We run aerial survey crews who work from fields and tracks with no runway. We need a tailless electric flying-wing survey drone that two people can carry, launch and recover there.

1. Payload of 3 kg. Payloads bolt on by our flange: 160 mm across, eight M3 on a 140 mm circle.
2. The standard payload is a steadied zoom camera under the belly. It must turn endlessly and look anywhere from level to straight down.
3. Cruise at 72 km/h for 4 hours.
4. Take-off mass of 15 kg at most with full payload.
5. Span of 3.7 m at most. Packed for transport, no piece may be longer than 1.25 m.
6. It must withstand 4 g in flight at full mass.
7. It starts from our elastic catapult. The carriage has two pushers 470 mm apart, with faces raked at 47 degrees. Each pushes forward with up to 750 N, and a fork above each reaches over the aircraft's back.
8. It lands by parachute at no more than 5.5 m/s, and the camera must not take the landing. The parachute must come out in any attitude, even after the main supply fails. On the ground the aircraft must let go of the canopy by itself.
9. A hard landing should break cheap parts that can be changed in the field, and spare the wings.
10. The motor must stay dead until it is armed from outside.
11. Outdoor use at -20 to +40 °C, protected to IP54.
12. 150 aircraft a year, as a mid-priced product. The maker is a small drone workshop with no composite lay-up and no budget for injection moulds.

**Design reasoning**

**What the brief loads onto the airframe**

At 15 kg and 4 g the wing lifts 4 × 15 × 9.81 = 589 N. The catapult pushes with 2 × 750 N, so 15 kg accelerates at 100 m/s². I allow 1 kN for the parachute's opening shock. That is not shown yet: a canopy already full at 20 m/s would pull 245 × 8 × 1.4 = 2.7 kN, so how slowly it must fill, and whether that takes a slider, has to be worked out before release. With 1.05 m² of wing, cruise at 20 m/s needs a lift coefficient of 147 / (245 × 1.05) = 0.57, which is comfortable for a tailless wing.

**Three pieces, propeller in front**

A 3.3 m span in two halves gives pieces of 1.65 m, over the packing limit. Three parts of 1.1 m fit, and they leave the middle free for payload, batteries and parachute.

A pusher propeller would give the camera a cleaner view. But moving the motor and blades (0.45 kg) some 700 mm aft shifts the balance point by 0.45 × 700 / 13.9 = 23 mm. My estimate of the margin ahead of the neutral point is only 10 mm. The motor therefore goes on a stalk in front. With so little margin, each aircraft's balance is checked before its first flight.

**Landing on its back**

The camera ball reaches 144 mm below the chord plane and the fins about 210 mm. Landing belly down would put both into the ground. Retracting the gimbal would need a bay that the 120 mm deep body cannot spare. So the aircraft hangs belly up and lands on its back.

The bridle has three legs. Two run along the belly and round the leading edge; the third rises through the parachute bay. They pull ahead of and behind the balance point. An 8 m² canopy with a drag coefficient of 1.4 gives √(2 × 147 / (1.225 × 8 × 1.4)) = 4.6 m/s. This takes 8 m² of open mouth, and is ordered so: 8 m² of cloth, at about 0.8, would sink at 6.1 m/s. The canopy has some 8 × 1.4 / 0.8 = 14 m² of cloth. At 40 g/m² the extra 6 m² add 0.24 kg, which makes 0.69 kg with bag and bridle. Whether it all packs into the bay is to be tested.

The propeller's radius is 190 mm and the back stands only 80 mm above its axis, so fixed blades would dig in. These fold 80 degrees aft, to a radius of about 53 mm, once the controller brakes the motor.

**Skins without a lay-up shop**

Plywood sheet will not take the body's double curvature. The skins are 1 mm polycarbonate, thermoformed and routed, and split at the chord plane so that each half lifts off its form. They are soft, so in the wings the bending goes into carbon.

Each wing has two spars with bought carbon caps, 10 × 1 mm. Just outside the joint's sleeve box the moment is about 42 N m. With cap centres 23 and 15 mm apart, the front caps see about 130 MPa.

Polycarbonate shrinks far more than carbon in the cold. Wing skins therefore sit on 0.8 mm elastic beads along caps, hinge web and stringer.

The wing webs and most ribs are laser-cut birch plywood, 3 mm thick, and 6 mm at the batteries. They slot together and locate each other without jigs. The centre spar webs are 2 mm phenolic laminate. Frames, trays and brackets are printed nylon, since 150 sets a year never repay moulds. Elevons are routed cedar and fins are 4 mm plywood.

**Wing joints that let go**

At 4 g an outer wing lifts about 146 N, centred 0.47 m out, which makes 69 N m. The carbon joiner is 19.9 mm outside and 16 mm inside, with a section modulus of 450 mm³: 153 MPa. A 10 mm aluminium pin, 153 mm ahead of it, takes the twist.

A nylon M5 screw through that pin holds the wing on. At 40 MPa over two shear planes of 14 mm² it parts at about 1.1 kN, and the wing slides off.

**Power for four hours**

Four packs of 16 Ah at 22.2 V hold 1,421 Wh. At 300 W that is 4.7 h; three packs would give 3.6 h and fail. At launch each 1.35 kg pack pushes aft with 135 N. The rear pack shuts the front one in and bears on the pack ribs, which pass the push into the centre spar.

The outrunner drives the propeller directly, on its own ball bearings. It turns 400 rpm per volt, so 1.2 N m takes about 50 A and gives 940 W at 7,500 rpm. The 80 A controller is limited to 60 A. Firewall, motor and controller slide as one cartridge into a 56 × 1 mm aluminium tube lining the stalk.

**Elevons**

At cruise, 245 Pa × 0.031 m² × 0.05 m with a hinge coefficient of 0.5 asks for 0.19 N m. Each servo is rated at 0.4 N m. Its 14 mm arm works a horn 22.7 mm from the hinge, which gives 0.65 N m. An aramid strip is the hinge.

**Getting the parachute out, and letting it go**

Gravity cannot be trusted in any attitude. Two springs press on a flap 106 mm from its pivot, with 28 N each at first and about 5 N each at the end of its swing, against a bag of 6.8 N. Their wire is 1.2 mm thick: with 1.1 mm they would end at 3 N each, together less than the bag weighs. The latch servo turns an arm off the hatch. By estimate the arm holds 75 N; sliding on PTFE at 21 mm, that takes about 0.3 N m of the rated 0.4. A separate 4.8 V battery backs up the latch and release servos.

The bridle's three eyes lie on one 6 mm stainless pin in an aluminium block. At 1 kN it bends to about 97 MPa. A fourth servo draws it 14 mm after touchdown: 0.4 N m on a 10 mm crank gives at least 40 N.

**Launch fittings**

The raked pusher turns 750 N forward into about 700 N upward. A hollow post above each lug's heel carries this straight to the carriage's fork, so the tail is not bent.

**Camera**

Two direct-drive gimbal motors carry the ball, and a slip ring lets the pan turn endlessly. The ball's inertia is about 3 × 10⁻⁴ kg m², so the tilt motor's rated 0.035 N m accelerates it at over 100 rad/s². The far side runs in a 6800 bearing.

The payload plate hangs on four gel mounts, 16 N/mm together. That gives 12 Hz with 3 kg, well below the propeller's 75 Hz in cruise. Safety ties catch the plate after 2.5 mm, so with 3 kg the mounts stop isolating above about 1.4 g.

**Wiring, assembly and service**

A power board joins the packs and switches the motor's supply through an arming button on the left battery hatch. Leads to the deck have service loops, so it can be lowered and unplugged. Wing leads part at plugs in the joint.

The lower body skin lies in a cradle and takes the printed frames, then the plywood frame with line release and motor tube. The upper skin closes it. The motor cartridge, deck, gimbal, parachute and batteries go in afterwards from outside, and come out the same way. Wings and propeller go on last.

**Check against the brief**

1. Payload: the flange is met, eight M3 on 140 mm. Holding 3 kg at launch is missed: it pushes aft with 300 N. The mounts alone would yield 300 / 16 = 19 mm where the payload has 2 mm of room, and its weight hangs low enough to tip the plate, so it needs firm stops behind the plate and above its rear. Hung 65 mm below the plate, like the camera's ball, it tips with 300 × 0.065 = 20 N m. The deck is 2 mm thick and cut out under its boards, and bends too easily to hold stops against that. The stops and a stiffer deck have to be worked out; whether the gel mounts and ties then bear the launch is to be tested.
2. Camera: endless pan and 0 to 90 degrees of tilt are met. It is steadied about two axes only, so the picture rolls with the aircraft, and straight ahead it looks through the propeller's disc. Whether both will do is still to be asked of the buyer; if not, the gimbal needs a roll axis, and camera or propeller another place.
3. Four hours at 72 km/h: to be tested. The energy is there in mild weather, less so at -20 °C, but camera, radios and lamps take at least 13 W of the 300 W, and at 15 kg the rest needs a lift-to-drag ratio near 17 at 60 % drive efficiency. In frost the packs must go in warm; whether they need lagging too is to be tested.
4. Mass: missed by my estimate. The budget is 12.4 kg with camera, but I expect 13.9 kg. About 0.7 kg of that is the camera with its gimbal, so 3 kg of payload makes it 13.9 − 0.7 + 3 = 16.2 kg. Plastic and plywood cost this weight. The skins must be 0.75 mm thick instead of 1 mm, which over 2 m² saves 2 × 0.25 × 1.2 = 0.6 kg, but they buckle sooner, and which panels then need more support has to be worked out. The landing pads and the payload's stops with their deck add about 0.2 kg by my guess, so frames, ribs, webs and fittings must lose another 1.0 kg: 16.2 − 0.6 + 0.2 − 1.0 = 14.8 kg. That is much to find, and so near the limit that only weighing a lightened aircraft can settle it.
5. Size: met, 3.30 m span; the longest piece is a wing, 1.21 m from corner to corner once its fin is unscrewed and the joiner drawn out. With the fin on it would be 1.31 m.
6. 4 g: the carbon has ample margin, at 130 and 153 MPa against the 500 MPa or more that such strips and tubes bear; the whole wing is to be tested, with the thinner skins.
7. Catapult: the lugs fit at 470 mm, with heels sloped at 47 degrees; the launch load is to be tested.
8. Landing: 4.6 m/s calculated with an assumed drag coefficient; sink speed, opening shock, packing, ejection, backup supply and release are to be tested. There is no airbag, so it wants grass or soil. Landing on hard tracks is missed: for that the back needs replaceable foam pads, clear of the bridle and the carriage's forks, and drop tests have to find their size. They cost some drag, so the four hours are to be flown with them on.
9. Hard landing: to be tested; nylon screws hold wings and fins.
10. Arming: met by the switched motor supply.
11. Weather: to be tested. The bay breathes through a foam filter, so varnished boards and a potted controller must bear what gets in. Skins left in hot sun may ripple; whether paler paint or closer support must prevent it is to be worked out with the thinner skins. The video transmitter needs the airstream, so on hot days the packs are plugged in just before launch. The power board therefore keeps it off on the ground, but for a short check of the picture.
12. Production: 150 a year needs no lay-up and no injection moulds; the price is not costed.

The model below has no payload stops, stiffer deck, landing pads or lightened structure yet, and must not be released without them.

design.py (build123d, millimetres) builds the pieces and their assembly, and ends with product, the parts list, where each made piece names the folder of its shop programs. Its other words: bodies: what moves as one, the first standing still; joins: how the copies of a body hold; joints: a tree, each at 0 in the pose drawn; stops: copies that meet at the end of a range; loops: pins that close a linkage; followers: pushed along until they touch; springs: their two ends; cables: drawn only; order: each copy with the way it comes from, and how far; show: about six seconds of the product at work; yearly: how many are made in a year; spec: the ratings, loads, sizes and flows of such a product; drives: what moves each axis; tools: tool points with their payload; balances: it walks, flies, swims or balances. Part 1 of 5:

FILE: design.py
"""Flying-wing survey aircraft. x runs to its left, y aft from the body's leading edge, z up from the chord plane."""

import functools
import math
from bisect import bisect

from build123d import *


# Outer shape. Rows: x, leading edge, trailing edge (None: on the straight line to the tip), height over and under the chord,
# nose radius, slope of the upper and of the lower face at the tail.
JOINT, TIP = 550, 1650
DIHEDRAL = 2
ROWS = [
    (0, 0, 570, 80, 40, 15, 0.24, 0.15),  # upper face
    (130, 8, 563, 77, 39, 14, 0.24, 0.15),
    (220, 22, 550, 72, 37, 13, 0.235, 0.145),
    (305, 42, 529, 64, 34, 12, 0.225, 0.135),
    (390, 67, 502, 54, 29, 10, 0.21, 0.12),
    (475, 92, 468, 42, 22, 8, 0.19, 0.105),
    (520, 106, 451, 35, 18, 7, 0.175, 0.095),
    (560, 118, 443, 31, 15, 6, 0.165, 0.088),
    (606, 132, None, 28, 13, 5, 0.15, 0.08),
    (780, 184, None, 24.5, 10.5, 4, 0.125, 0.065),
    (1000, 250, None, 20.5, 9, 3.5, 0.125, 0.065),
    (1252, 325, None, 17, 7.5, 3, 0.125, 0.065),
    (1338, 353, None, 15.5, 7, 3, 0.125, 0.065),
    (1424, 388, None, 14, 6.5, 3, 0.125, 0.065),
    (1511, 428, None, 12, 6, 2.8, 0.125, 0.065),
    (1597, 475, None, 9.5, 5.3, 2.6, 0.125, 0.065),
    (TIP, 509, None, 8, 4.8, 2.5, 0.125, 0.065),
]
TAIL_LINE = (606, 448), (TIP, 609)
TAIL_EDGE = 0.6  # half the thickness of the trailing edge
TAIL_FLAT, TAIL_TAPER = 74, 0.022  # the flat faces ahead of it: their width at the joint, and its loss a mm of span
CREST = 0.38  # where each section has its full height, as a share of its curved part
STALK_LENGTH, STALK_BLEND = 130, 55
STALK_VENT, STALK_VENT_AT, STALK_VENT_SLANT = (22, 10), (15, -110), 35
SKIN = 1.0
RIM = 0.075  # half the bond line between an upper and a lower skin
BOND = 0.1  # bond line under a skin
PAINT = 0.04  # room for it under screw heads
LINING = SKIN + BOND
SOFT_BOND = 0.8  # elastic bond line between a wing skin and what runs along the span; it takes up 0.6 mm of slip at -20 C
CAP_DEPTH = SKIN + SOFT_BOND
MOTOR_TUBE_D, MOTOR_TUBE_T = 56, 1
STALK_D = MOTOR_TUBE_D + 2 * LINING
BODY_END = {1: JOINT - 1.4, -1: JOINT - 0.3}  # the upper skin ends sooner, for the dihedral

# Hatches: centre x, centre y, width, length, turn
PAYLOAD_COVER = (0, 192, 220, 222, 0)
CHUTE_HATCH = (0, 414, 374, 146, 0)
BATTERY_HATCH = (391.5, 233, 223, 144, 0)
SERVICE_HATCH = (203, 79, 114, 54, 0)
WING_COVER = (792, 268, 89, 79, 15)
SERVO_POCKET = (1214.5, 406, 54, 52, 0)
SEAM, CORNER = 0.7, 1.5
CHUTE_SWING_GAP = 0.7  # more room behind the parachute hatch, where its hinge strip folds
LEDGE, FLANGE, LEDGE_DEPTH, GASKET_FLOOR, GASKET_T = 3, 6, 3.5, 2.1, 1.5
TAPE, TAPE_W, TAPE_TAB, TAPE_T = (392, 234.5, 237, 161, 0), 19, 23, 0.2
WALL = 1.5  # printed walls

# Fittings on the belly
LUG_X, LUG_W, LUG_Y, LUG_RIDGE = 235, 48, (350, 472), ((364, -42), (448, -37))
LUG_SCREWS = (385, 435)
POST_Y, POST_WALL, POST_HEAD, POST_PROUD = (446, 474), 2, (24, 16), 1.5
SKID_AT, SKID = (293, 124), (28, 6, 2)
LAMP_AT, STROBE_AT, LAMP_D, LAMP_STEM, LAMP_COLLAR = (127, 318), (-229, 76), 17, 10, 6
OUTLET_AT, OUTLET_W, OUTLET_L = (97, 334), 18, 13
BUTTON_AT, BUTTON_D, BUTTON_THREAD = (323, 227), 28, 19
BUTTON_BARREL, BUTTON_DEPTH, BUTTON_GUARD, BUTTON_GUARD_GAP = 12, 20, 30, 1.5  # behind the hatch
RUB_STRIP_Y, RUB_STRIP = 336.5, (62, 7, 1.2)
CORD_D, CORD_ENDS, CORD_SLOT = 3.5, ((187, 341), (300, 41)), (180, 5, 20)
PITOT_X, PITOT_Z, PITOT_D, PITOT_L = -230, -4, 4, 45
STATIC_AT, STATIC_HOLE, STATIC_PORT = (-160, 290), 1.5, (12, 2, 9)  # the port's foot, across and thick, and its height

# Inner structure
PLY = 3
PLATE = 2
JOINER_Y, JOINER_Z, JOINER_D, JOINER_PLAY, SLEEVE_D, SLEEVE_L = 323, 4.7, 20, 0.1, 21, 186
SPAR_BOX = 25  # clear between the two webs of the centre spar
SPAR_FRONT, SPAR_REAR = JOINER_Y - SPAR_BOX / 2 - PLATE, JOINER_Y + SPAR_BOX / 2 + PLATE  # its outer faces
SPAR_END = JOINT - 10.2
SLEEVE_BLOCKS, SLEEVE_BLOCK = (378, 526), (20, SPAR_BOX - 2 * BOND, 26)
BAY_X, BAY_FRONT = 118, 72
TENON, PEG_D = 16, 6  # ribs and sleeve blocks are located in the webs
KEEL_NOSE, KEEL_HEEL, KEEL_FOOT, KEEL_TENON = -20, -14, (88, 22), (30, 52)
CHUTE_X, CHUTE_REAR = 196, 507
LUG_RIB_X, TAIL_RIB_X, PACK_RIB_X, PACK_RIB_T = (213, 257), 400, (300, 412), 6
BODY_STRIPS, BODY_STRIP_LAP, BODY_STRIP_WALLS = (330, 540), 12, (2, 1.2)  # they back the leading edge's seam; the thick one bears the bridle
SADDLE_W, SADDLE_LAP, RIB_SEAT = 40, 22, 4
WING_STRIPS, WING_STRIP_LAP, WING_STRIP_WALL = (559, 918, 1275, 1612), 9, 1
BEAM_Y, BEAM_FOOT, BEAM_TENON = 248.5, 12, (22, 50)
LATCH_WAY = 70, 46, 18  # the opening through which the latch servo comes out: width, height, z of the middle
JOINT_FACE, ROOT_FACE, END_RIB_T, END_RIB_WEB, TIP_RIB_X = JOINT - 0.8, JOINT + 0.6, 8, 2.5, 1618
PIN_Y, PIN_Z, PIN_D, PIN_ENDS, PIN_CHAMFER, PIN_DOWEL, PIN_DOWEL_X = 170, 6, 10, (526, 574), 0.8, (3, 16), 566
SHEAR_X, SHEAR_D, SHEAR_L, SHEAR_HOLE, SHEAR_LEAD_IN, SHEAR_HEAD_Z, SHEAR_INSERT = 536, 5, 30, 5.2, 8, 21, (7, -8)  # the insert's length, and the z of its foot
PLUG_Y, PLUG_Z, PLUG, ROOT_GASKET_T, ROOT_GASKET_W = 240, 7, (12, 20, 8), 2, 3.5
SPAR_LINE, FRONT_SPAR_LINE, CAP_W, CAP_T = ((559, 345), (1617.6, 520)), ((559, 320), (1262, 369)), 10, 1
STRINGER_LINE, STRINGER_H = ((559, 232), (1028, 313)), 8
WING_RIBS, RIB_EYE_PITCH = (640, 725, 865, 1020, 1176, 1254, 1420), 34
SLEEVE_BOX_END, SLEEVE_BOX_WALL, SLEEVE_BOX_FORK, SLEEVE_BOX_FRONT = 765, 1.2, 24, 305

# Elevons and their linkage
HINGE_LINE = (940, 442), (1573, 554)
ELEVON_END_GAP, HINGE_GAP, ELEVON_BEVEL, HINGE_STRIP, STRIP_T = 2, 0.8, 30, 14, 0.2
ELEVON_SERVO_AT = (1225, 398, -1)
ROD_X, ROD_D, BALL_D, BALL_STAND, LINK_L = 1235.5, 2.5, 5, 4, 13
HORN_BALL, HORN_FOOT, HORN_PEGS, HORN_PEG = (500, -15), (505, 527), (510, 520), (3, 3)
SERVO = (10, 30, 35)  # 10 mm wing servo: thickness, length, height
SERVO_AXIS, SERVO_LUGS, SERVO_LUG_T, SPLINE_D = 7, ((-11, -20), (27, -20)), 2, 5
ARM_Z, ARM_HOLES, SERVO_THROW = (4, 6.5), (10, 14), 45
SERVO_LEAD, SERVO_PLUG_WAY, SERVO_CONNECTOR, SERVO_CONNECTOR_X, SPAR_EYE_X = (406, 1.5), 9, (30, 8, 2.7), 1135, 950  # the lead's y and z, and the holes that its plug passes
CRADLE = 9  # from a servo's middle plane to the wall that carries it

# Fins
FIN_X, FIN_T, FIN_ROOT = 1638, 4, -7
FIN_NOSE = [(520, FIN_ROOT - 0.1), (556, -76), (602, -150), (643, -200), (680, -230), (730, -247), (803, -238)]
FIN_TAIL = [(803, -238), (757, -144), (718, -60), (690, -24), (645, -11), (604, FIN_ROOT - 0.1)]
FIN_SCREWS, FIN_SCREW_Z = (538, 594), -14
BRACKET, BRACKET_UPRIGHT, BRACKET_SCREWS = (1634, 561, 26, 86, 0), (4, 13), ((1628, 540), (1628, 562))

# Propeller drive; z runs forward from the stalk's end
FIREWALL_T, FIREWALL_NOSE, FIREWALL_SPIGOT, FIREWALL_PLAY = 4, 52, 10, 0.1
FIREWALL_SCREW_Z, FIREWALL_THREAD, FIREWALL_HEAD_HOLE = -5.5, 6.8, 6.5
COOLING_D, COOLING_R = 12, 17
SCOOP, SCOOP_H, SCOOP_WALL, SCOOP_FLANGE = (0, -26, 24, 24, 0), 9, 1.2, 4
MOTOR_D, MOTOR_L, MOTOR_ENDS, MOTOR_PCD, MOTOR_PILOT, MOTOR_REAR_PCD = 49, 66, (8, 5), 30, 16, 38
SHAFT_D, SHAFT_L, SHAFT_FLAT = 8, 30, 3.5  # its length ahead of the stalk
ADAPTER_D, ADAPTER_Z, STUD_END, SET_SCREWS, DOWEL_R = 25, (5, 40), 75, (13, 24), 8.5
HUB_T, HUB_BOSS, HUB_ARM, HUB_SLOT, PIVOT_R, BLADE_CAM, BLADE_FOLD = 12, 24, 15, 8.2, 24, 6.5, 80
PROP_PITCH = 330
BLADE_ROWS = [(27, 7.4, 7.2, 0), (31, 7.4, 7.2, 0.6), (42, 13, 5.5, 4), (55, 23, 4, 6.5), (75, 31, 3, 7), (100, 32, 2.5, 5), (130, 27, 2, 2.5), (160, 19, 1.4, 0), (180, 11, 1, -1.5), (190, 4, 0.7, -2)]  # radius, chord, thickness, lead
ESC_Y, ESC_Z, ESC, ESC_HOLES, ESC_LEADS_Z, ESC_LEAD_D, THROTTLE_X = 4, -8, (36, 68, 16), 78, 2, 4.5, 14
TRAY_W, TRAY_RIB, TRAY_BAFFLE, TRAY_END, FILTER_T, FILTER_SQUEEZE = 42, (-14, 0), (8, 11), 52, 5, 0.3  # the baffle's faces lie so far behind the motor

# Parachute hatch, latch and line release
LATCH_Z, LATCH_ARM, LATCH_TURN = -29.2, 32, 90
LATCH_REACH, LATCH_SHAFT_D, LATCH_SHAFT_HEAD, LATCH_BUSH, LATCH_BLOCK_W = 28, 6, 10, (8, 8, 12, 1), 20  # the shaft between servo and arm; its bushes: outside, length, flange, flange's thickness
STRIKER, STRIKER_RAMP = (0, 347.5, 16, 11, 0), (1.2, 20)  # the ramp's height and slope
HOOK_R, HOOK_W, HOOK_ROOT, HOOK_PLAY = (5.6, 8.6), 36, (10, 3.6), 0.4  # the hatch's hooks, about its hinge; their root's length, and its reach behind the frame
HATCH_STRIP, HATCH_SWING = (160, 20), 180
HATCH_FRAME, HATCH_RIBS, HATCH_RIB_T, HATCH_FOOT = (0, 414, 332, 128, 0), 55, 2, 2
BAG_PLAY, BAG_HEADROOM, BAG_Z, BAG_DROP, BAG_FLARE, BAG_SWEEP = 3, 3, -7, 110, 4, 141  # the sweep is the radius of its front about the hatch's hinge
EJECTOR_AT, EJECTOR_RAKE, EJECTOR_SWING, EJECTOR, EJECTOR_TAIL, EJECTOR_KNUCKLE, EJECTOR_PIN = (468, 13), 9, 22, (90, 119, 3), 13, 8, (3, 16)
SPRING_AT, SPRING_D, SPRING_WIRE, SPRING_COILS, SPRING_FREE, SPRING_FITTED, SPRING_SPIGOT = (25, -106), 18, 1.2, 7, 64, 15, 5  # 28 N each, and 5 N at the ejector's stop
RELEASE_Y, RELEASE_Z, RELEASE_PIN_D, RELEASE_TIP = 231, 64, 6, -8.7
BLOCK_X, BLOCK_L, BLOCK_Z, BLOCK_CORNER = (-18, 26), 35, (-12, 15), 3  # from the pin's axis in the slot
RELEASE_SLOT, SLOT_CHAMFER, RELEASE_BOLTS, BUSH, BUSH_X = (10.4, 20, 22), 1.5, (20, -6.5), (8, 10), (-15.3, 5.3, 15.3)
RELEASE_COLLAR, RELEASE_GROOVE, RELEASE_NECK = (15, 6.5, 2.5), 5.2, 5
ANCHOR_FRONT, ANCHOR_T = 202, 2
CORD_GUIDE_AT, CORD_GUIDE, CORD_GUIDE_TURN, CORD_GUIDE_FLANGE, CORD_GUIDE_PEG, CORD_WAY = (286, 120), (20, 12), 39, (28, 34, 2.5), 16, 8  # the peg lies so far under the skin; a spliced eye passes the way
RISER_D, RISER_SHOE, RISER_BEND, RISER_WAY, RISER_SEAL = 3, (0, 337, 28, 58, 0), 12, 10, (5, 0.3)  # the bridle's rear leg, and its guide; the seal's thickness and squeeze

# Batteries and avionics
PACK, PACK_CORNER, PACK_PLAY, PACK_LEADS = (206, 80, 42), 5, 1.4, (18, 30)  # eighteen 21700 cells in two layers; the leads leave the underside, off its middle
PACK_AT = (318, 150, 4), (391, 230.8, 12.6)  # the front pack slides inboard and forward from the hatch, which puts the balance point 2.7 % of the mean chord ahead of the neutral point
PACK_TILT, PACK_STOP_FOOT, PACK_LEAD_IN, PACK_END_PLAY = 2, -2, 3, 0.8  # the rear pack lies over the arming button, and shuts the front one in
PACK_PAD, PACK_STOP_Y, PACK_STOP_TOP = (25, 2), (250, 270), 3  # foam pads take up the packs' play
SOCKET_Y, SOCKET_Z, PACK_SOCKET_X, SMALL_SOCKET_Z = 290, -8, (340, 438), -21  # their mouths face outboard
XT90, XT90_PITCH, XT90_CUP, BUTTON_PLUG = (22, 10, 20, 16), 11, (5, 8), (8, 6, 20, 7)  # width, height, length of the socket, grip of the plug; the solder cups
STRAP_W, STRAP_T, STRAP_X, STRAP_ROD, STRAP_RODS = 20, 0.8, (350, 398), (5, 120), ((-43.3, 28), (47.2, -2.5))  # the rods' y and z from the rear pack's middle
DECK_Z, DECK, DECK_SCREWS, DECK_HOLE, SPACER_L = -14, (0, 192, 208, 210, 0), ((98, 128), (98, 272)), 66, 5
POWER_AT, POWER_BOARD, PILOT_AT, PILOT_BOARD, BOARD_T, BOARD_HOLE_IN = (0, 126), (124, 72), (0, 268), (100, 52), 1.6, 4.5
POWER_SOCKETS = {"pack 1": (46, -6), "pack 2": (46, -18), "pack 3": (-46, -6), "pack 4": (-46, -18), "motor": (0, -28), "throttle": (23.5, -30), "tracker": (56, 14), "strobe": (-56, 14),
                 "button": (46, 30.5), "left lamp": (37, 30.5), "gimbal": (28, 30.5), "link": (-16, 30.5), "right lamp": (-46, 30.5)}
PILOT_SOCKETS = {"airspeed": (-35, -20.5), "receiver": (-23.5, -20.5), "link": (-4, -20.5), "gimbal": (16, -20.5), "backup": (28, -20.5),
                 "left wing": (44.5, -8.5), "right wing": (-44.5, 0), "charge": (-44.5, 12), "release": (-30, 20.5), "latch": (-18, 20.5)}
MODULES = {"receiver": ((-64, 210), (44, 44, 12)), "airspeed": ((-66, 174), (24, 16, 10)), "gimbal": ((62, 184), (36, 36, 8)), "backup": ((63, 225), (52, 30, 12))}
TRAY_ROOF, RADIO, TRACKER_ROOF, TRACKER = 5, (57, 30, 10), -6, (56, 30, 12)
RADIO_FLOOR, RADIO_PLAY, RADIO_LEAD = 1.2, 0.4, (22, -29)  # the wing cover under a radio, the play in its recess, and the corner of its lead's service loop

# Gimbal; x lies along the tilt axis
GIMBAL_Y, GIMBAL_PAN, GIMBAL_D, GIMBAL_PCD, GIMBAL_FACE, TILT_Z = 200, 39, 160, 140, -42, -96
DAMPER, DAMPER_THREAD, DAMPER_WAIST, DAMPER_GRID, PAYLOAD_PLATE_T, PLATE_ARM = 15, 4, 6.5, (156, 144), 2, 18
TIE, TIE_R, TIE_SLACK, TIE_DROP, CLINCH, GIMBAL_GASKET = (3.6, 1.1), 88, 1.5, 2.5, (4.2, 0.9, 6.3, 1.5), (3, 7)
PAN_MOTOR, PAN_TOP, PAN_PCD, SLIP_RING_D, DOME_T = (47, 24), -11, 32, 12.4, 4
YOKE_D, YOKE_T, ARM_SCREWS = 113, 4, (43.5, 16)
CHEEK_D, CHEEK, CHEEK_POSTS, TILT_PCD, TILT_MOTOR = 70, (36, 57), 47.5, 20, (35, 16)
BALL_R, BALL_SIDE, BALL_FACE, BALL_WALL, WINDOW_D, BALL_SCREW_R = 48, 35, 41, 2, 40, 38
CAMERA, CAMERA_Y, BEARING = (40, 50, 40), 3, (10, 19, 5)
TRUNNION_FLANGE, TRUNNION_NECK, TRUNNION_BORE = (28, 5), 12, 6
TILT_RANGE, TILT_OVERRUN = 90, 10  # the stops lie so far beyond each end of the range
TILT_PEG, TILT_PEG_R, TILT_STOP_T = (6, 6), 27, 4  # the ball's peg, across and long, and the lugs that it meets

UP = (Align.CENTER, Align.CENTER, Align.MIN)
DOWN = (Align.CENTER, Align.CENTER, Align.MAX)


# ---------------------------------------------------------------- the outer shape

def along(line, x):
    """The y of a straight line in plan at x."""
    (x0, y0), (x1, y1) = line
    return y0 + (y1 - y0) * (x - x0) / (x1 - x0)


def between(rows, x):
    """A row's values at any x, on curves that pass through the rows and never overshoot them."""
    i = min(bisect([r[0] for r in rows], abs(x)), len(rows) - 1) - 1
    rate = lambda j, c: (rows[j + 1][c] - rows[j][c]) / (rows[j + 1][0] - rows[j][0])

    def slope(j, c):
        a, b = rate(j - 1, c) if j else 0, rate(min(j, len(rows) - 2), c)
        return 2 * a * b / (a + b) if a * b > 0 else 0

    h = rows[i + 1][0] - rows[i][0]
    t = (abs(x) - rows[i][0]) / h
    return [(1 + 2 * t) * (1 - t) ** 2 * rows[i][c] + t * (1 - t) ** 2 * h * slope(i, c) + t * t * (3 - 2 * t) * rows[i + 1][c] + t * t * (t - 1) * h * slope(i + 1, c) for c in range(1, len(rows[0]))]


@functools.cache
def station(x):
    return between([(*r[:2], r[2] or along(TAIL_LINE, r[0]), *r[3:]) for r in ROWS], x)


def height(x, y, side):
    """The aerofoil: how far its upper (side 1) or lower (-1) face lies from the chord. A round nose runs into a flat tail."""
    lead, trail, top, bottom, nose, top_slope, bottom_slope = station(x)
    peak, slope = (top, top_slope) if side > 0 else (bottom, bottom_slope)
    flat = TAIL_FLAT - max(abs(x) - JOINT, 0) * TAIL_TAPER
    run = trail - flat - lead
    v, w = 1 - max(y - lead, 0) / run, 1 - CREST
    if v <= 0:
        return TAIL_EDGE + slope * (trail - y)
    a = TAIL_EDGE + slope * flat
    b = a / 2 + slope * run
    n = math.sqrt(2 * nose * run) - a - b
    c = (peak / math.sqrt(CREST) - a - b * w - n * w**7) / (w**2 - w**7)
    return math.sqrt(1 - v) * (a + b * v + c * v**2 + (n - c) * v**7)


def rise(x, y, side):
    return (height(x, y + 1e-4, side) - height(x, y - 1e-4, side)) / 2e-4


def level(x, y, depth=0, side=-1):
    """The z of the surface that lies depth under the outer face."""
    return side * (height(x, y, side) - depth * math.hypot(1, rise(x, y, side)))


def seat(x, y, depth=0, side=-1):
    """A place on the outer face, or depth under it, with z pointing out."""
    out = Vector(height(x - 0.5, y, side) - height(x + 0.5, y, side), -rise(x, y, side), side).normalized()
    return Plane(Vector(x, y, level(x, y, 0, side)) - out * depth, Vector(1, 0, 0) - out * out.X, out).location


def face_points(x, depth, side, steps=18):
    """Points along one face of a section, from behind its nose to its tail."""
    lead, trail, *_, top_slope, bottom_slope = station(x)
    end = trail - max(depth + 0.15 - TAIL_EDGE, 0) / (top_slope if side > 0 else bottom_slope)
    spots = [lead + (end - lead) * (k / steps) ** 2 for k in range(1, steps + 1)]
    return [Vector(x, y, side * height(x, y, side)) - Vector(0, -rise(x, y, side), side).normalized() * depth for y in spots]


def closed(points):
    return Wire([Edge.make_spline(points, parameters=list(range(len(points)))), Edge.make_line(points[-1], points[0])])


def section(x, depth):
    return closed([*face_points(x, depth, 1)[::-1], Vector(x, station(x)[0] + depth, 0), *face_points(x, depth, -1)])


def slab(x0, x1, y0=-300, y1=900, z0=-300, z1=300):
    return Solid.make_box(x1 - x0, y1 - y0, z1 - z0, Plane((x0, y0, z0)))


@functools.cache
def hull(x0, x1, depth):
    """The wing between two stations, depth under its outer face."""
    return Solid.make_loft([section(x, depth) for x in range(x0, x1 + 1, 25)])


def with_stalk(middle, depth, front):
    """The middle of the wing with the stalk blended in."""
    whole = middle.fuse(Solid.make_cylinder(STALK_D / 2 - depth, 100 - front, Plane((0, front, 0), (0, 0, 1), (0, 1, 0))))
    return whole.fillet(STALK_BLEND + depth, [e for e in whole.edges() if e.geom_type == GeomType.BSPLINE and abs(e.center().X) < STALK_D and abs(e.center().Y) < 90])


@functools.cache
def body(depth):
    return with_stalk(hull(-JOINT - 25, JOINT + 25, depth), depth, -STALK_LENGTH - depth)


def wing(depth):
    return hull(JOINT - 25, TIP + 25, depth)


def half(side, x0, x1):
    """All that lies above (side 1) or below (-1) the bond line between the skins."""
    return slab(x0, x1, z0=RIM) if side > 0 else slab(x0, x1, z1=-RIM)


# ---------------------------------------------------------------- what follows the skin

def frame_of(hatch):
    return Pos(hatch[0], hatch[1]) * Rot(0, 0, hatch[4])


def outline(hatch, grow=0, radius=0):
    """A hatch's outline in plan, grown all round."""
    face = Face.make_rect(hatch[2] + 2 * grow, hatch[3] + 2 * grow)
    return frame_of(hatch) * (face.fillet_2d(radius, face.vertices()) if radius else face)


def prism(face, z0=-150, z1=150):
    return Solid.extrude(Pos(0, 0, z0) * face, (0, 0, z1 - z0))


def edges_of(x0, x1, y0, y1):
    return (x0 + x1) / 2, (y0 + y1) / 2, x1 - x0, y1 - y0, 0


def inside(hatch, depth, grow=2, side=-1):
    """Over a hatch and grow round it: all that lies more than depth inside the lower (or upper) face."""
    w, l, wires = hatch[2] + 2 * grow, hatch[3] + 2 * grow, []
    across, lengthwise = max(round(w / 20), 4), max(round(l / 12), 6)
    for i in range(across + 1):
        plan = [(frame_of(hatch) * Pos(w * (i / across - 0.5), l * (k / lengthwise - 0.5))).position for k in range(lengthwise + 1)]
        points = [Vector(p.X, p.Y, level(p.X, p.Y, depth, side)) for p in plan]
        far = [points[-1], plan[-1] - Vector(0, 0, 120 * side), plan[0] - Vector(0, 0, 120 * side), points[0]]
        wires.append(Wire([Edge.make_spline(points, parameters=list(range(len(points)))), *map(Edge.make_line, far, far[1:])]))
    return Solid.make_loft(wires)


def layer(hatch, face, outer, inner, grow=2, side=-1):
    """The piece of belly (or back) within face, between two depths."""
    return (prism(face, z1=100) & inside(hatch, outer, grow, side)) - inside(hatch, inner, grow + 1, side)


def ring(outer, inner):
    return Face(outer.outer_wire(), [inner.outer_wire()])


def ledge(hatch, flange=None):
    """A frame that is bonded under the skin round a hatch, with a step for the gasket."""
    grow = 2 if flange else FLANGE + 2
    rim = layer(flange or hatch, ring(outline(flange) if flange else outline(hatch, FLANGE), outline(hatch, -LEDGE)), LINING, LEDGE_DEPTH, grow)
    return rim - (prism(outline(hatch, SEAM)) - inside(hatch, GASKET_FLOOR))


def gasket(hatch):
    """Foam strip on a ledge, drawn uncompressed."""
    return layer(hatch, ring(outline(hatch, -0.2), outline(hatch, 0.2 - LEDGE)), GASKET_FLOOR - GASKET_T, GASKET_FLOOR)


def coaming(hatch, top):
    """Walls that stand on a ledge."""
    return prism(ring(outline(hatch, WALL - LEDGE), outline(hatch, -LEDGE)), z1=top) & inside(hatch, LEDGE_DEPTH - 0.5)


def cover_screws(hatch, depth=0):
    """Four screws at the corners of a large cover, two at the ends of a small one."""
    w, l = hatch[2] / 2 - LEDGE - 4, hatch[3] / 2 - LEDGE - 4
    spots = [(i * w, k * l) for i in (-1, 1) for k in (-1, 1)] if hatch == PAYLOAD_COVER else [(-w, 0), (w, 0)]
    return [seat(*tuple((frame_of(hatch) * Pos(*spot)).position)[:2], depth) for spot in spots]


def arcs(points):
    """Arcs through points, three at a time."""
    for a, b, c in zip(points[::2], points[1::2], points[2::2]):
        a, b, c = Vector(*a), Vector(*b), Vector(*c)
        yield Edge.make_three_point_arc(a, b, c) if (b - a).cross((c - a).normalized()).length > 0.02 else Edge.make_line(a, c)


def wall_place(wall):
    (x0, y0), (x1, y1) = wall
    return Pos(x0, y0) * Rot(0, 0, math.degrees(math.atan2(y1 - y0, x1 - x0)) - 90)


def wall_span(wall, s, thickness=PLY, depth=LINING):
    """Foot and head of an upright wall, s from its start."""
    faces = [(wall_place(wall) * Pos(k * thickness / 2, s)).position for k in (-1, 1)]
    return max(level(p.X, p.Y, depth, -1) for p in faces), min(level(p.X, p.Y, depth, 1) for p in faces)


def wall_face(wall, thickness=PLY, depth=LINING):
    """The outline of an upright wall that fits between the skins."""
    length = math.dist(*wall)
    steps = 2 * min(max(round(length / 25), 2), 20)
    runs = [length * (k / steps) ** (1.6 if wall[0][0] == wall[1][0] else 1) for k in range(steps + 1)]
    foot, head = ([(s, wall_span(wall, s, thickness, depth)[k]) for s in runs] for k in (0, 1))
    return Face(Wire([*arcs(foot), Edge.make_line(foot[-1], head[-1]), *arcs(head[::-1]), Edge.make_line(head[0], foot[0])]))


def eye(wall, s):
    """A lightening hole in the middle of a wall's height: s, z, radius."""
    foot, head = wall_span(wall, s)
    return s, (foot + head) / 2, round((head - foot) * 0.58) / 2


def eyes(wall, start, end, count):
    return [eye(wall, start + (end - start) * k / max(count - 1, 1)) for k in range(count)]


def rib(x, y0, y1):
    return (x, y0), (x, y1)


def web(y, x):
    return (-x, y), (x, y)


def other_side(wall):
    return tuple((-x, y) for x, y in wall)


def meeting(wall, other):
    """Where two walls meet: how far from the first one's start, foot and head between the skins, and the angle between them."""
    (a, b), (c, d) = ([Vector(*p) for p in line] for line in (wall, other))
    u, v = (b - a).normalized(), (d - c).normalized()
    s = (c - a).cross(v).Z / u.cross(v).Z
    x, y, _ = a + u * s
    return s, level(x, y, LINING, -1), level(x, y, LINING, 1), math.acos(abs(u.dot(v)))


def panel(s0, s1, z0, z1):
    """A rectangle in a wall's outline."""
    return Pos((s0 + s1) / 2, (z0 + z1) / 2) * Face.make_rect(abs(s1 - s0), abs(z1 - z0))


def tenon(wall, other, thickness, play=0):
    """A wall's tenon through another of that thickness, midway between the skins; with play, its mortise."""
    s, foot, head, _ = meeting(wall, other)
    across, high = thickness / 2 + (play or 2 * BOND), min(TENON, round(0.4 * (head - foot))) / 2 + play
    return panel(s - across, s + across, (foot + head) / 2 - high, (foot + head) / 2 + high)


def mortises(wall, ribs, thickness=PLY):
    """In a web, for pairs of plywood ribs."""
    return [tenon(wall, place, thickness, BOND) for left in ribs for place in (left, other_side(left))]


def halving(wall, other, side):
    """A slot for a cross-halving of two plywood walls, open upward (side 1) or downward."""
    s, foot, head, angle = meeting(wall, other)
    across = PLY / 2 / math.sin(angle) + PLY / 2 / math.tan(angle) + BOND
    return panel(s - across, s + across, (foot + head - side * BOND) / 2, side * 60)


def notch(wall, line, width, depth, side):
    """In a rib's upper or lower edge, for a strip that runs under the skin."""
    (x, start), (s, *_, angle) = wall[0], meeting(wall, line)
    across = width / 2 / math.sin(angle) + PLY / 2 / math.tan(angle) + BOND
    floor = [(v, side * min(side * level(x + k * PLY / 2, start + v, CAP_DEPTH + depth + BOND, side) for k in (-1, 1))) for v in (s - across, s + across)]
    return Face(Wire.make_polygon([*floor, *((v, side * 60) for v, _ in floor[::-1])][::side]))


def nose_line(x0, x1):
    return (x0, station(x0)[0]), (x1, station(x1)[0])


def behind_nose(x, lap, thickness=PLY):
    """Where a rib starts, behind the strip in the leading edge."""
    return math.ceil(station(x + thickness / 2)[0] + lap + BOND)


def hinge_point(x, back=0):
    y = along(HINGE_LINE, x) + back
    return Vector(x, y, level(x, y, 0, 1))


WEB_AHEAD = HINGE_GAP + PLY / 2 + 0.1
BAY_RIB = rib(BAY_X + BOND + PLY / 2, 20, SPAR_FRONT - BOND)
BATTERY_RIB = rib(LUG_RIB_X[0], 118, SPAR_FRONT - BOND)
PACK_RIBS = [rib(x, behind_nose(x, lap, PACK_RIB_T), SPAR_FRONT - BOND) for x, lap in zip(PACK_RIB_X, (SADDLE_LAP - RIB_SEAT, BODY_STRIP_LAP))]
KEEL = rib(MOTOR_TUBE_D / 2 + BOND + PLATE / 2, KEEL_NOSE, RELEASE_Y - BLOCK_L / 2 - PLATE - BOND)
CHUTE_RIB = rib(CHUTE_X + BOND + PLY / 2, SPAR_REAR + BOND, 530)
LUG_RIBS = [rib(x, SPAR_REAR + BOND, 518) for x in LUG_RIB_X]
TAIL_RIB = rib(TAIL_RIB_X, SPAR_REAR + BOND, 475)
FRONT_WALL, REAR_WALL = web(BAY_FRONT - PLY / 2, BAY_X), web(CHUTE_REAR + PLY / 2, CHUTE_X)
FRONT_WEB, REAR_WEB = web(SPAR_FRONT + PLATE / 2, SPAR_END), web(SPAR_REAR - PLATE / 2, SPAR_END)
BEAM, FRONT_BEAM = (web(y, BAY_X) for y in (BEAM_Y + PLATE / 2, BEAM_Y - BLOCK_L - PLATE / 2))
HINGE_WEB = tuple((x, along(HINGE_LINE, x) - WEB_AHEAD) for x in (SPAR_LINE[0][0], SPAR_LINE[1][0]))
ROOT_GASKET = rib(JOINT_FACE + ROOT_GASKET_T / 2 - 0.05, 122, 420)  # drawn uncompressed
FRONT_SPAR_WEB = tuple((x, along(FRONT_SPAR_LINE, x)) for x in (SLEEVE_BOX_END - SLEEVE_BOX_FORK, FRONT_SPAR_LINE[1][0]))
NOSE_RIBS = [rib(x, behind_nose(x, WING_STRIP_LAP), SLEEVE_BOX_FRONT + RIB_SEAT - BOND if x < SLEEVE_BOX_END else along(HINGE_WEB, x - PLY / 2) + PLY / 2) for x in WING_RIBS]
STRIP_LINES = [nose_line(x0 + BOND, x1) for ends in ((KEEL[0][0] + PLATE / 2, *BODY_STRIPS), WING_STRIPS) for x0, x1 in zip(ends, ends[1:])]
BAY_ENDS = [rib(x, along(HINGE_WEB, x + PLY / 2) + start, station(x)[1] - 16)  # the inner one is halved through the hinge web
            for x, start in ((HINGE_LINE[0][0] - ELEVON_END_GAP - PLY / 2 - 0.2, -8), (HINGE_LINE[1][0] + ELEVON_END_GAP + PLY / 2 + 0.2, PLY / 2 + BOND / 2))]
BAY_RIB_EYES = [eye(BAY_RIB, 26), eye(BAY_RIB, 103), (166, 8, 20), (260, 16, 18)]
BATTERY_RIB_EYES = eyes(BATTERY_RIB, 60, 155, 2)
FRONT_WEB_EYES = [eye(FRONT_WEB, SPAR_END + k * x) for k in (-1, 1) for x in (80, 166, 257, 340)]

# Frames of the outer wing, the elevon (z square to its upper face), the motor and the gimbal
WING = Pos(JOINT, 0) * Rot(0, -DIHEDRAL, 0) * Pos(-JOINT, 0)
HINGE_WAY = (hinge_point(HINGE_LINE[1][0]) - hinge_point(HINGE_LINE[0][0])).normalized()
ELEVON = Plane(hinge_point(HINGE_LINE[0][0]), HINGE_WAY, HINGE_WAY.cross(hinge_point(HINGE_LINE[0][0], 20) - hinge_point(HINGE_LINE[0][0])))
NOSE = Plane((0, -STALK_LENGTH - 0.15, 0), (1, 0, 0), (0, -1, 0)).location
GIMBAL = Pos(0, GIMBAL_Y) * Rot(0, 0, GIMBAL_PAN)
LATCH_Y = SPAR_REAR - PLATE - BOND - CRADLE
LATCH_BLOCK_Z = LATCH_Z + LATCH_BUSH[3], LATCH_Z + LATCH_REACH - ARM_Z[1] - LATCH_BUSH[3]
CRANK_HALF = ARM_HOLES[0] * math.sin(math.radians(SERVO_THROW))
GROOVE_X = BLOCK_X[1] + 0.05 + RELEASE_COLLAR[1] + RELEASE_GROOVE / 2
PAYLOAD_PLATE_Z = DECK_Z - DAMPER - PAYLOAD_PLATE_T
PIVOT_Z = ADAPTER_Z[1] + HUB_T / 2
RELEASE_SERVO = Plane((GROOVE_X + CRANK_HALF, BEAM_Y - BOND - CRADLE, RELEASE_Z - 8.2 - ARM_Z[1]), (0, 1, 0), (0, 0, 1)).location
MOTOR_PLACE = NOSE * Pos(0, 0, -FIREWALL_SPIGOT)
MOTOR_REAR = MOTOR_PLACE.position.Y + MOTOR_L
MOTOR_TUBE_L = round(BAY_FRONT - NOSE.position.Y)
BLOCK = Pos(0, RELEASE_Y, RELEASE_Z)
BLOCK_PLAN = edges_of(*BLOCK_X, -BLOCK_L / 2, BLOCK_L / 2)
RISER_Y = SPAR_REAR - PLATE / 2 + RISER_BEND  # the front of its way through the back
FLAP = Pos(0, *EJECTOR_AT) * Rot(-EJECTOR_RAKE, 0, 0)
FRONT_PACK, REAR_PACK = Pos(*PACK_AT[0]), Pos(*PACK_AT[1]) * Rot(0, PACK_TILT, 0)
PACK_FLOOR = PACK_AT[0][2] - PACK[2] / 2
PACK_STOPS = [PACK_AT[1][0] + k * (PACK[0] / 2 + 2) for k in (-1, 1)]
PACK_SLIDE = BATTERY_HATCH[1] - BATTERY_HATCH[3] / 2 + LEDGE + 2 - (PACK_AT[0][1] - PACK[1] / 2)  # how far the front pack is drawn aft to clear the sill
HATCH_HINGE_Y = CHUTE_HATCH[1] + CHUTE_HATCH[3] / 2 + (SEAM + CHUTE_SWING_GAP) / 2
HATCH_HINGE = Pos(0, HATCH_HINGE_Y, level(0, HATCH_HINGE_Y, -0.05 - STRIP_T / 2))


def mirrored(part):
    with BuildPart() as twin:
        add(part.mirror(Plane.YZ))
    return twin.part


def plate(face, thickness, holes=()):
    """A flat piece, upright, about its middle plane; holes as s, z, radius."""
    with BuildPart() as part:
        with BuildSketch(Plane.YZ):
            add(face)
            for s, z, radius in holes:
                with Locations((s, z)):
                    Circle(radius, mode=Mode.SUBTRACT)
        extrude(amount=thickness / 2, both=True)
    return part.part


def rod_x(d, x0, x1, y=0, z=0):
    return Solid.make_cylinder(d / 2, x1 - x0, Plane((x0, y, z), z_dir=(1, 0, 0)))


def rod_z(d, z0, z1, place=Location()):
    return place * Solid.make_cylinder(d / 2, z1 - z0, Plane.XY.offset(z0))


def polar(radius, count, start=0):
    return [Rot(0, 0, start + 360 * k / count) * Pos(radius, 0) for k in range(count)]


def corners(w, l):
    return [Pos(i * w / 2, k * l / 2) for i in (-1, 1) for k in (-1, 1)]


def board_holes(size):
    return corners(size[0] - 2 * BOARD_HOLE_IN, size[1] - 2 * BOARD_HOLE_IN)


# ---------------------------------------------------------------- skins and hatches

def stalk_vents():
    x, y = STALK_VENT_AT
    return [outline((k * x, y, *STALK_VENT, k * STALK_VENT_SLANT), radius=3) for k in (-1, 1)]


def scoop_opening(grow=0):
    return outline(SCOOP, grow, 3 + grow)


def outlet_face(grow=0):
    """An air outlet: round ahead, flat behind."""
    r, back = OUTLET_W / 2 + grow, OUTLET_AT[1] + min(grow, 1)
    x, y = OUTLET_AT[0], OUTLET_AT[1] - OUTLET_L + OUTLET_W / 2
    face = Face(Wire([Edge.make_three_point_arc((x - r, y), (x, y - r), (x + r, y)), *Wire.make_polygon([(x + r, y), (x + r, back), (x - r, back), (x - r, y)], close=False).edges()]))
    return face.fillet_2d(CORNER, face.vertices().group_by(Axis.Y)[-1])


def belly_openings():
    """What is routed out of the lower body skin, in plan."""
    x, y, w, l, _ = CHUTE_HATCH
    chute = (x, y + CHUTE_SWING_GAP / 2, w, l + CHUTE_SWING_GAP, 0)
    pairs = [outline(BATTERY_HATCH, SEAM, CORNER), outlet_face(0.2)]
    rounds = [(LAMP_AT, LAMP_STEM + 1), ((-LAMP_AT[0], LAMP_AT[1]), LAMP_STEM + 1), (STROBE_AT, LAMP_STEM + 1), ((0, LATCH_Y), 10)]
    return [*(outline(h, SEAM, CORNER) for h in (PAYLOAD_COVER, chute, SERVICE_HATCH)), *pairs, *(f.mirror(Plane.YZ) for f in pairs), *(Pos(*at) * Face(Wire.make_circle(d / 2)) for at, d in rounds), *stalk_vents()]


def guide_eye(grow=0):
    """A cord guide in plan; the cord runs through it along its own y."""
    return outline((*CORD_GUIDE_AT, *CORD_GUIDE, CORD_GUIDE_TURN), grow, 2 + grow)


def riser_way(grow=0):
    return outline(edges_of(-CORD_WAY / 2, CORD_WAY / 2, RISER_Y, RISER_Y + RISER_WAY), grow, 1 + grow)


def back_openings():
    """What is routed out of the upper body skin, in plan"""
    shear = (WING * Pos(SHEAR_X, PIN_Y, level(SHEAR_X, PIN_Y, 0, 1))).position
    pairs = [Pos(shear.X, PIN_Y) * Face(Wire.make_circle(6)), guide_eye(0.2), post_head(0.5)]
    return [Pos(0, RELEASE_Y) * outline(BLOCK_PLAN, 0.5, BLOCK_CORNER + 0.5), riser_way(WALL + 0.2), scoop_opening(), *pairs, *(f.mirror(Plane.YZ) for f in pairs)]


def firewall_screws(radius):
    """In the motor's frame, with z pointing out; the first two lie under the upper skin"""
    return [Pos(0, 0, FIREWALL_SCREW_Z) * p * Rot(0, 90, 0) for p in polar(radius, 4, 45)]


def back_holes():
    return [(NOSE * p, FIREWALL_HEAD_HOLE) for p in firewall_screws(STALK_D / 2)[:2]]


def lug_screws(depth):
    return [seat(LUG_X, y, depth) for y in LUG_SCREWS]


def pitot_place():
    return Plane((PITOT_X, station(PITOT_X)[0] - 0.5, PITOT_Z), (1, 0, 0), (0, 1, 0)).location


def belly_holes():
    """Drilled holes of the lower body skin: a place whose z runs along each, and its diameter."""
    return [*((seat(k * LUG_X, y), 3.4) for k in (-1, 1) for y in LUG_SCREWS), (pitot_place() * Rot(180, 0, 0), PITOT_D + 0.2), (seat(*STATIC_AT), STATIC_HOLE),
            *((NOSE * p, FIREWALL_HEAD_HOLE) for p in firewall_screws(STALK_D / 2)[2:])]


def make_upper_body_skin():
    with BuildPart() as skin:
        add(body(0) & half(1, -BODY_END[1], BODY_END[1]))
        add(body(SKIN), mode=Mode.SUBTRACT)
        add([prism(face) for face in back_openings()], mode=Mode.SUBTRACT)
        add([rod_z(d, -6, 3, place) for place, d in back_holes()], mode=Mode.SUBTRACT)
    return skin.part


def make_lower_body_skin():
    with BuildPart() as skin:
        add(body(0) & half(-1, -BODY_END[-1], BODY_END[-1]))
        add(body(SKIN), mode=Mode.SUBTRACT)
        add([prism(face) for face in belly_openings()], mode=Mode.SUBTRACT)
        add([rod_z(d, -6, 3, place) for place, d in belly_holes()], mode=Mode.SUBTRACT)
    return skin.part


def elevon_bay():
    x0, x1 = HINGE_LINE[0][0] - ELEVON_END_GAP, HINGE_LINE[1][0] + ELEVON_END_GAP
    return [(x0, along(TAIL_LINE, x0) + 20), (x0, along(HINGE_LINE, x0) - HINGE_GAP), (x1, along(HINGE_LINE, x1) - HINGE_GAP), (x1, along(TAIL_LINE, x1) + 20)]


def wing_openings():
    return [outline(WING_COVER, SEAM, CORNER), outline(SERVO_POCKET, 0.2, CORNER)]


def wing_skin(side):
    with BuildPart() as skin:
        add(wing(0) & half(side, JOINT, TIP))
        add(wing(SKIN), mode=Mode.SUBTRACT)
        with BuildSketch():
            Polygon(*elevon_bay(), align=None)
        extrude(amount=50, both=True, mode=Mode.SUBTRACT)
        if side < 0:
            add([prism(face) for face in wing_openings()], mode=Mode.SUBTRACT)
            add([rod_z(3.4, -20, 0, Pos(*at)) for at in BRACKET_SCREWS], mode=Mode.SUBTRACT)
    return skin.part


@functools.cache
def make_left_upper_wing_skin():
    return wing_skin(1)


@functools.cache
def make_left_lower_wing_skin():
    return wing_skin(-1)


def make_right_upper_wing_skin():
    return mirrored(make_left_upper_wing_skin())


def make_right_lower_wing_skin():
    return mirrored(make_left_lower_wing_skin())


def lid(hatch, holes=()):
    """A hatch cut from the belly's own shape; holes as place and diameter."""
    with BuildPart() as part:
        add(layer(hatch, outline(hatch), 0, SKIN))
        for place, d in holes:
            add(rod_z(d, -10, 10, place), mode=Mode.SUBTRACT)
    return part.part


def gimbal_opening():
    return Pos(0, GIMBAL_Y, GIMBAL_FACE), GIMBAL_D + 4


def make_payload_cover():
    return lid(PAYLOAD_COVER, [gimbal_opening(), *((place, 2.9) for place in cover_screws(PAYLOAD_COVER))])


def cord_slots():
    x, w, l = CORD_SLOT
    return [outline((k * x, CHUTE_HATCH[1] - CHUTE_HATCH[3] / 2, w, 2 * l, 0), radius=2) for k in (-1, 1)]


def make_parachute_hatch():
    with BuildPart() as hatch:
        add(lid(CHUTE_HATCH))
        add([prism(face) for face in cord_slots()], mode=Mode.SUBTRACT)
    return hatch.part


def make_left_battery_hatch():
    return lid(BATTERY_HATCH, [(seat(*BUTTON_AT), BUTTON_THREAD + 0.5)])


def make_right_battery_hatch():
    return mirrored(lid(BATTERY_HATCH))


def small_cover(hatch):
    """A printed cover, twice as thick inside its frame"""
    with BuildPart() as cover:
        add(layer(hatch, outline(hatch), 0, 2 * SKIN))
        with BuildSketch() as rim:
            add(ring(outline(hatch, 1), outline(hatch, -LEDGE - 0.6, 2)))
            with Locations(*[tuple(place.position)[:2] for place in cover_screws(hatch, SKIN)]):
                Circle(4.6)
        add(prism(rim.face(), z1=100) & inside(hatch, SKIN, 3), mode=Mode.SUBTRACT)
        add([rod_z(2.9, -10, 10, place) for place in cover_screws(hatch)], mode=Mode.SUBTRACT)
    return cover.part


def make_service_hatch():
    return small_cover(SERVICE_HATCH)


def radio_seat():
    return seat(*WING_COVER[:2], RADIO_FLOOR) * Rot(180, 0, WING_COVER[4])


def make_left_wing_cover():
    """The radio is bonded into a flat recess with heat-conducting adhesive, so that the airstream cools it through the cover"""
    with BuildPart() as cover:
        add(small_cover(WING_COVER))
        with BuildSketch(Plane(radio_seat())):
            RectangleRounded(RADIO[0] + 2 * RADIO_PLAY, RADIO[1] + 2 * RADIO_PLAY, CORNER)
        extrude(amount=RADIO[2], mode=Mode.SUBTRACT)
    return cover.part


def make_right_wing_cover():
    return mirrored(make_left_wing_cover())


def make_left_hatch_tape():
    x, y, w, l, _ = TAPE
    with BuildSketch() as plan:
        add(ring(outline(TAPE), outline(TAPE, -TAPE_W)))
        with Locations((x, y + l / 2)):
            Rectangle(TAPE_W, TAPE_TAB, align=(Align.CENTER, Align.MIN))
    with BuildPart() as tape:
        add(layer(TAPE, plan.face(), -0.05 - TAPE_T, -0.05, TAPE_TAB + 2))
    return tape.part


def make_right_hatch_tape():
    return mirrored(make_left_hatch_tape())


def make_payload_gasket():
    return gasket(PAYLOAD_COVER)


def make_parachute_gasket():
    return gasket(CHUTE_HATCH)


def make_left_battery_gasket():
    return gasket(BATTERY_HATCH)


def make_right_battery_gasket():
    return mirrored(gasket(BATTERY_HATCH))


def make_service_gasket():
    return gasket(SERVICE_HATCH)


def make_left_cover_gasket():
    return gasket(WING_COVER)


def make_right_cover_gasket():
    return mirrored(gasket(WING_COVER))

# ---------------------------------------------------------------- frames and boxes behind the hatches

def insert_bosses(hatch):
    """Bosses for a cover's M2.5 inserts, and their holes."""
    places = cover_screws(hatch, SKIN)
    return [rod_z(7.6, -7, 0, p) for p in places], [rod_z(9.6, -7, -1.4, p) for p in places], [rod_z(3.5, -6, 1, p) for p in places]


def make_payload_frame():
    bosses, roots, holes = insert_bosses(PAYLOAD_COVER)
    edge, top = PAYLOAD_COVER[2] / 2 - LEDGE, DECK_Z + PLATE
    with BuildPart() as frame:
        add(ledge(PAYLOAD_COVER, edges_of(-BAY_X, BAY_X, BAY_FRONT + BOND, SPAR_FRONT - BOND)))
        add(coaming(PAYLOAD_COVER, top - 6))
        add(bosses + roots)
        for x, y in DECK_SCREWS:  # posts, bonded to the bay ribs, and lugs that the deck is screwed up against
            for k in (-1, 1):
                with Locations((k * (edge + 0.5 + BAY_X) / 2, y, level(edge, y, LEDGE_DEPTH - 0.5))):
                    Box(BAY_X - edge - 0.5, 14, top + 8 - level(edge, y, LEDGE_DEPTH - 0.5), align=UP)
                with Locations((k * (x + edge - 3) / 2, y, top)):
                    Box(edge - x + 7, 14, 8, align=UP)
                add(rod_z(4, top, top + 9, Pos(k * x, y)), mode=Mode.SUBTRACT)
        add(holes, mode=Mode.SUBTRACT)
    return frame.part


@functools.cache
def make_left_battery_box():
    """The hatch's frame. The front pack lies on its sill, and the rear one between two stops. The sockets are bonded into sleeves that lie along the span, open behind for solder cups and leads."""
    x, y, w, l, _ = BATTERY_HATCH
    sill, rear, stop = y - l / 2 + LEDGE, y + l / 2 - LEDGE, PACK_AT[0][0] + PACK[0] / 2 + PACK_END_PLAY
    sleeves = [*((Pos(sx, SOCKET_Y, SOCKET_Z), XT90) for sx in PACK_SOCKET_X), (Pos(PACK_STOPS[0], sum(PACK_STOP_Y) / 2, SMALL_SOCKET_Z), BUTTON_PLUG)]
    sleeve = lambda place, size, grow, more=0: place * slab(-size[2] - more, 0, -size[0] / 2 - grow, size[0] / 2 + grow, -size[1] / 2 - grow, size[1] / 2 + grow)
    with BuildPart() as box:
        add([slab(sx - XT90[2], sx, rear, SPAR_FRONT - BOND, z1=SOCKET_Z + XT90[1] / 2) for sx in PACK_SOCKET_X])
        with BuildSketch(Plane.XY.offset(PACK_FLOOR + 10)):
            Polygon((stop, sill - LEDGE - FLANGE), (stop + 4, sill - LEDGE - FLANGE), (stop + 4, sill), (stop + 2, sill), (stop, sill - PACK_LEAD_IN), align=None)
        extrude(amount=-40)
        for face, k in zip(PACK_STOPS, (-1, 1)):
            with BuildSketch(Plane.XZ.offset(-PACK_STOP_Y[0])):
                back, foot = x + k * w / 2, PACK_STOP_TOP - 12
                Polygon((face, PACK_STOP_TOP), (face, foot), (x + k * (w / 2 - LEDGE), foot - 5), (x + k * (w / 2 - LEDGE), -40), (back, -40), (back, PACK_STOP_TOP), align=None)
            extrude(amount=PACK_STOP_Y[0] - PACK_STOP_Y[1])
        add(inside(BATTERY_HATCH, LEDGE_DEPTH - 0.5, FLANGE + 2), mode=Mode.INTERSECT)
        add(ledge(BATTERY_HATCH, edges_of(x - w / 2 - FLANGE, x + w / 2 + FLANGE, y - l / 2 - FLANGE, SPAR_FRONT - BOND)))
        add(coaming(BATTERY_HATCH, PACK_FLOOR))
        for place, size in sleeves:
            add(sleeve(place, size, WALL, WALL))
            add([sleeve(place, size, BOND, BOND), sleeve(place, size, -1, 2 * WALL)], mode=Mode.SUBTRACT)
    return box.part


def make_right_battery_box():
    return mirrored(make_left_battery_box())


def bag_shaft(grow):
    """The parachute's bay above the hatch frame; it widens downward."""
    return Solid.extrude_taper(Pos(0, 0, BAG_Z) * outline(CHUTE_HATCH, grow), (0, 0, 80), BAG_FLARE)


def spring_spigot(place):
    return Solid.make_cone(SPRING_D / 2 - SPRING_WIRE - 0.3, SPRING_D / 2 - SPRING_WIRE - 1.3, SPRING_SPIGOT, Plane(place))


@functools.cache
def make_left_parachute_frame():
    """Smooth walls up to the roof, and half of what carries the ejector: a rib with its pivot, a spring's seat and a stop."""
    (w, l, t), (sx, sy), (pin, pin_l) = EJECTOR, SPRING_AT, EJECTOR_PIN
    x0, seat_z = w / 2 + 0.5, t / 2 + SPRING_FITTED
    with BuildPart() as frame:
        add(bag_shaft(WALL - LEDGE))
        add(bag_shaft(-LEDGE), mode=Mode.SUBTRACT)
        add([FLAP * slab(x0, x0 + 3, -l - 20, 30, -t / 2, 60), FLAP * rod_x(EJECTOR_KNUCKLE + 1, x0, x0 + pin_l / 2), FLAP * slab(sx - SPRING_D / 2 - 2, x0, -l - 20, sy + SPRING_D / 2 + 2, seat_z, 60),
             FLAP * Rot(EJECTOR_SWING, 0, 0) * slab(x0 - 15, x0, EJECTOR_KNUCKLE / 2 + 2, 30, t / 2, 30), spring_spigot(FLAP * Pos(sx, sy, seat_z) * Rot(180, 0, 0))])
        add(bag_shaft(WALL - LEDGE) & inside(CHUTE_HATCH, LINING, 3, 1), mode=Mode.INTERSECT)
        add(FLAP * rod_x(pin + BOND, x0, x0 + pin_l / 2), mode=Mode.SUBTRACT)
        add(coaming(CHUTE_HATCH, BAG_Z))
        add(hook_ring(HOOK_PLAY), mode=Mode.SUBTRACT)
        add(ledge(CHUTE_HATCH, edges_of(-CHUTE_X, CHUTE_X, SPAR_REAR + BOND, CHUTE_REAR - BOND)))
        split(bisect_by=Plane.YZ.offset(BOND))
    return frame.part


def make_right_parachute_frame():
    return mirrored(make_left_parachute_frame())


def tray(hatch, roof, lead):
    """A small frame with walls and a roof, under which a module sits; lead: y, z of the cable's hole in its inboard wall."""
    bosses, roots, holes = insert_bosses(hatch)
    with BuildPart() as part:
        add(ledge(hatch))
        add(coaming(hatch, roof + WALL))
        add(prism(outline(hatch, -LEDGE), roof, roof + WALL))
        add(bosses + roots)
        add([*holes, frame_of(hatch) * rod_x(6, -hatch[2] / 2 - 2, -hatch[2] / 2 + LEDGE + 1, *lead)], mode=Mode.SUBTRACT)
    return part.part


def make_tracker_tray():
    return tray(SERVICE_HATCH, TRACKER_ROOF, (10, TRACKER_ROOF - 6))


def make_left_radio_tray():
    return tray(WING_COVER, TRAY_ROOF, (-12, TRAY_ROOF - 4))


def make_right_radio_tray():
    return mirrored(make_left_radio_tray())


# ---------------------------------------------------------------- structure of the body

def peg_holes():
    """In the centre spar's webs, for the sleeve blocks and the latch block."""
    blocks = [(k * p.X, p.Z) for p in ((WING * Pos(x, 0, JOINER_Z)).position for x in SLEEVE_BLOCKS) for k in (-1, 1)]
    return [(SPAR_END + x, z, PEG_D / 2 + BOND) for x, z in (*blocks, (0, sum(LATCH_BLOCK_Z) / 2))]


def make_front_spar_web():
    with BuildSketch() as side:
        add(wall_face(FRONT_WEB, PLATE))
        add(mortises(FRONT_WEB, [BAY_RIB, BATTERY_RIB]) + mortises(FRONT_WEB, PACK_RIBS, PACK_RIB_T), mode=Mode.SUBTRACT)
        with Locations((SPAR_END, LATCH_WAY[2])):
            RectangleRounded(*LATCH_WAY[:2], 8, mode=Mode.SUBTRACT)
    return plate(side.face(), PLATE, FRONT_WEB_EYES + peg_holes())


def make_rear_spar_web():
    with BuildSketch() as side:
        add(wall_face(REAR_WEB, PLATE))
        add(mortises(REAR_WEB, [CHUTE_RIB, *LUG_RIBS, TAIL_RIB]), mode=Mode.SUBTRACT)
    return plate(side.face(), PLATE, [*(eye(REAR_WEB, SPAR_END + k * 315) for k in (-1, 1)), *peg_holes()])


def body_rib(wall, spar, holes=(), cuts=(), thickness=PLY):
    """A rib with a tenon into a web of the centre spar."""
    with BuildSketch() as side:
        add(wall_face(wall, thickness))
        for cut in cuts:
            add(cut, mode=Mode.SUBTRACT)
        add(tenon(wall, spar, PLATE))
    return plate(side.face(), thickness, holes)


def make_bay_rib():
    seats = [panel(s - PLATE / 2 - BOND, s + PLATE / 2 + BOND, BEAM_TENON[0] - BOND, BEAM_TENON[1] + BOND) for s in (meeting(BAY_RIB, beam)[0] for beam in (BEAM, FRONT_BEAM))]
    return body_rib(BAY_RIB, FRONT_WEB, BAY_RIB_EYES, [*seats, tenon(BAY_RIB, FRONT_WALL, PLY, BOND)])


def make_battery_rib():
    return body_rib(BATTERY_RIB, FRONT_WEB, BATTERY_RIB_EYES)


def on_rear_pack(x, y=0, z=0):
    """The place at the aircraft's x on a line along the rear pack, y and z from its middle."""
    start = (REAR_PACK * Pos(0, y, z)).position
    return REAR_PACK * Pos((x - start.X) / math.cos(math.radians(PACK_TILT)), y, z)
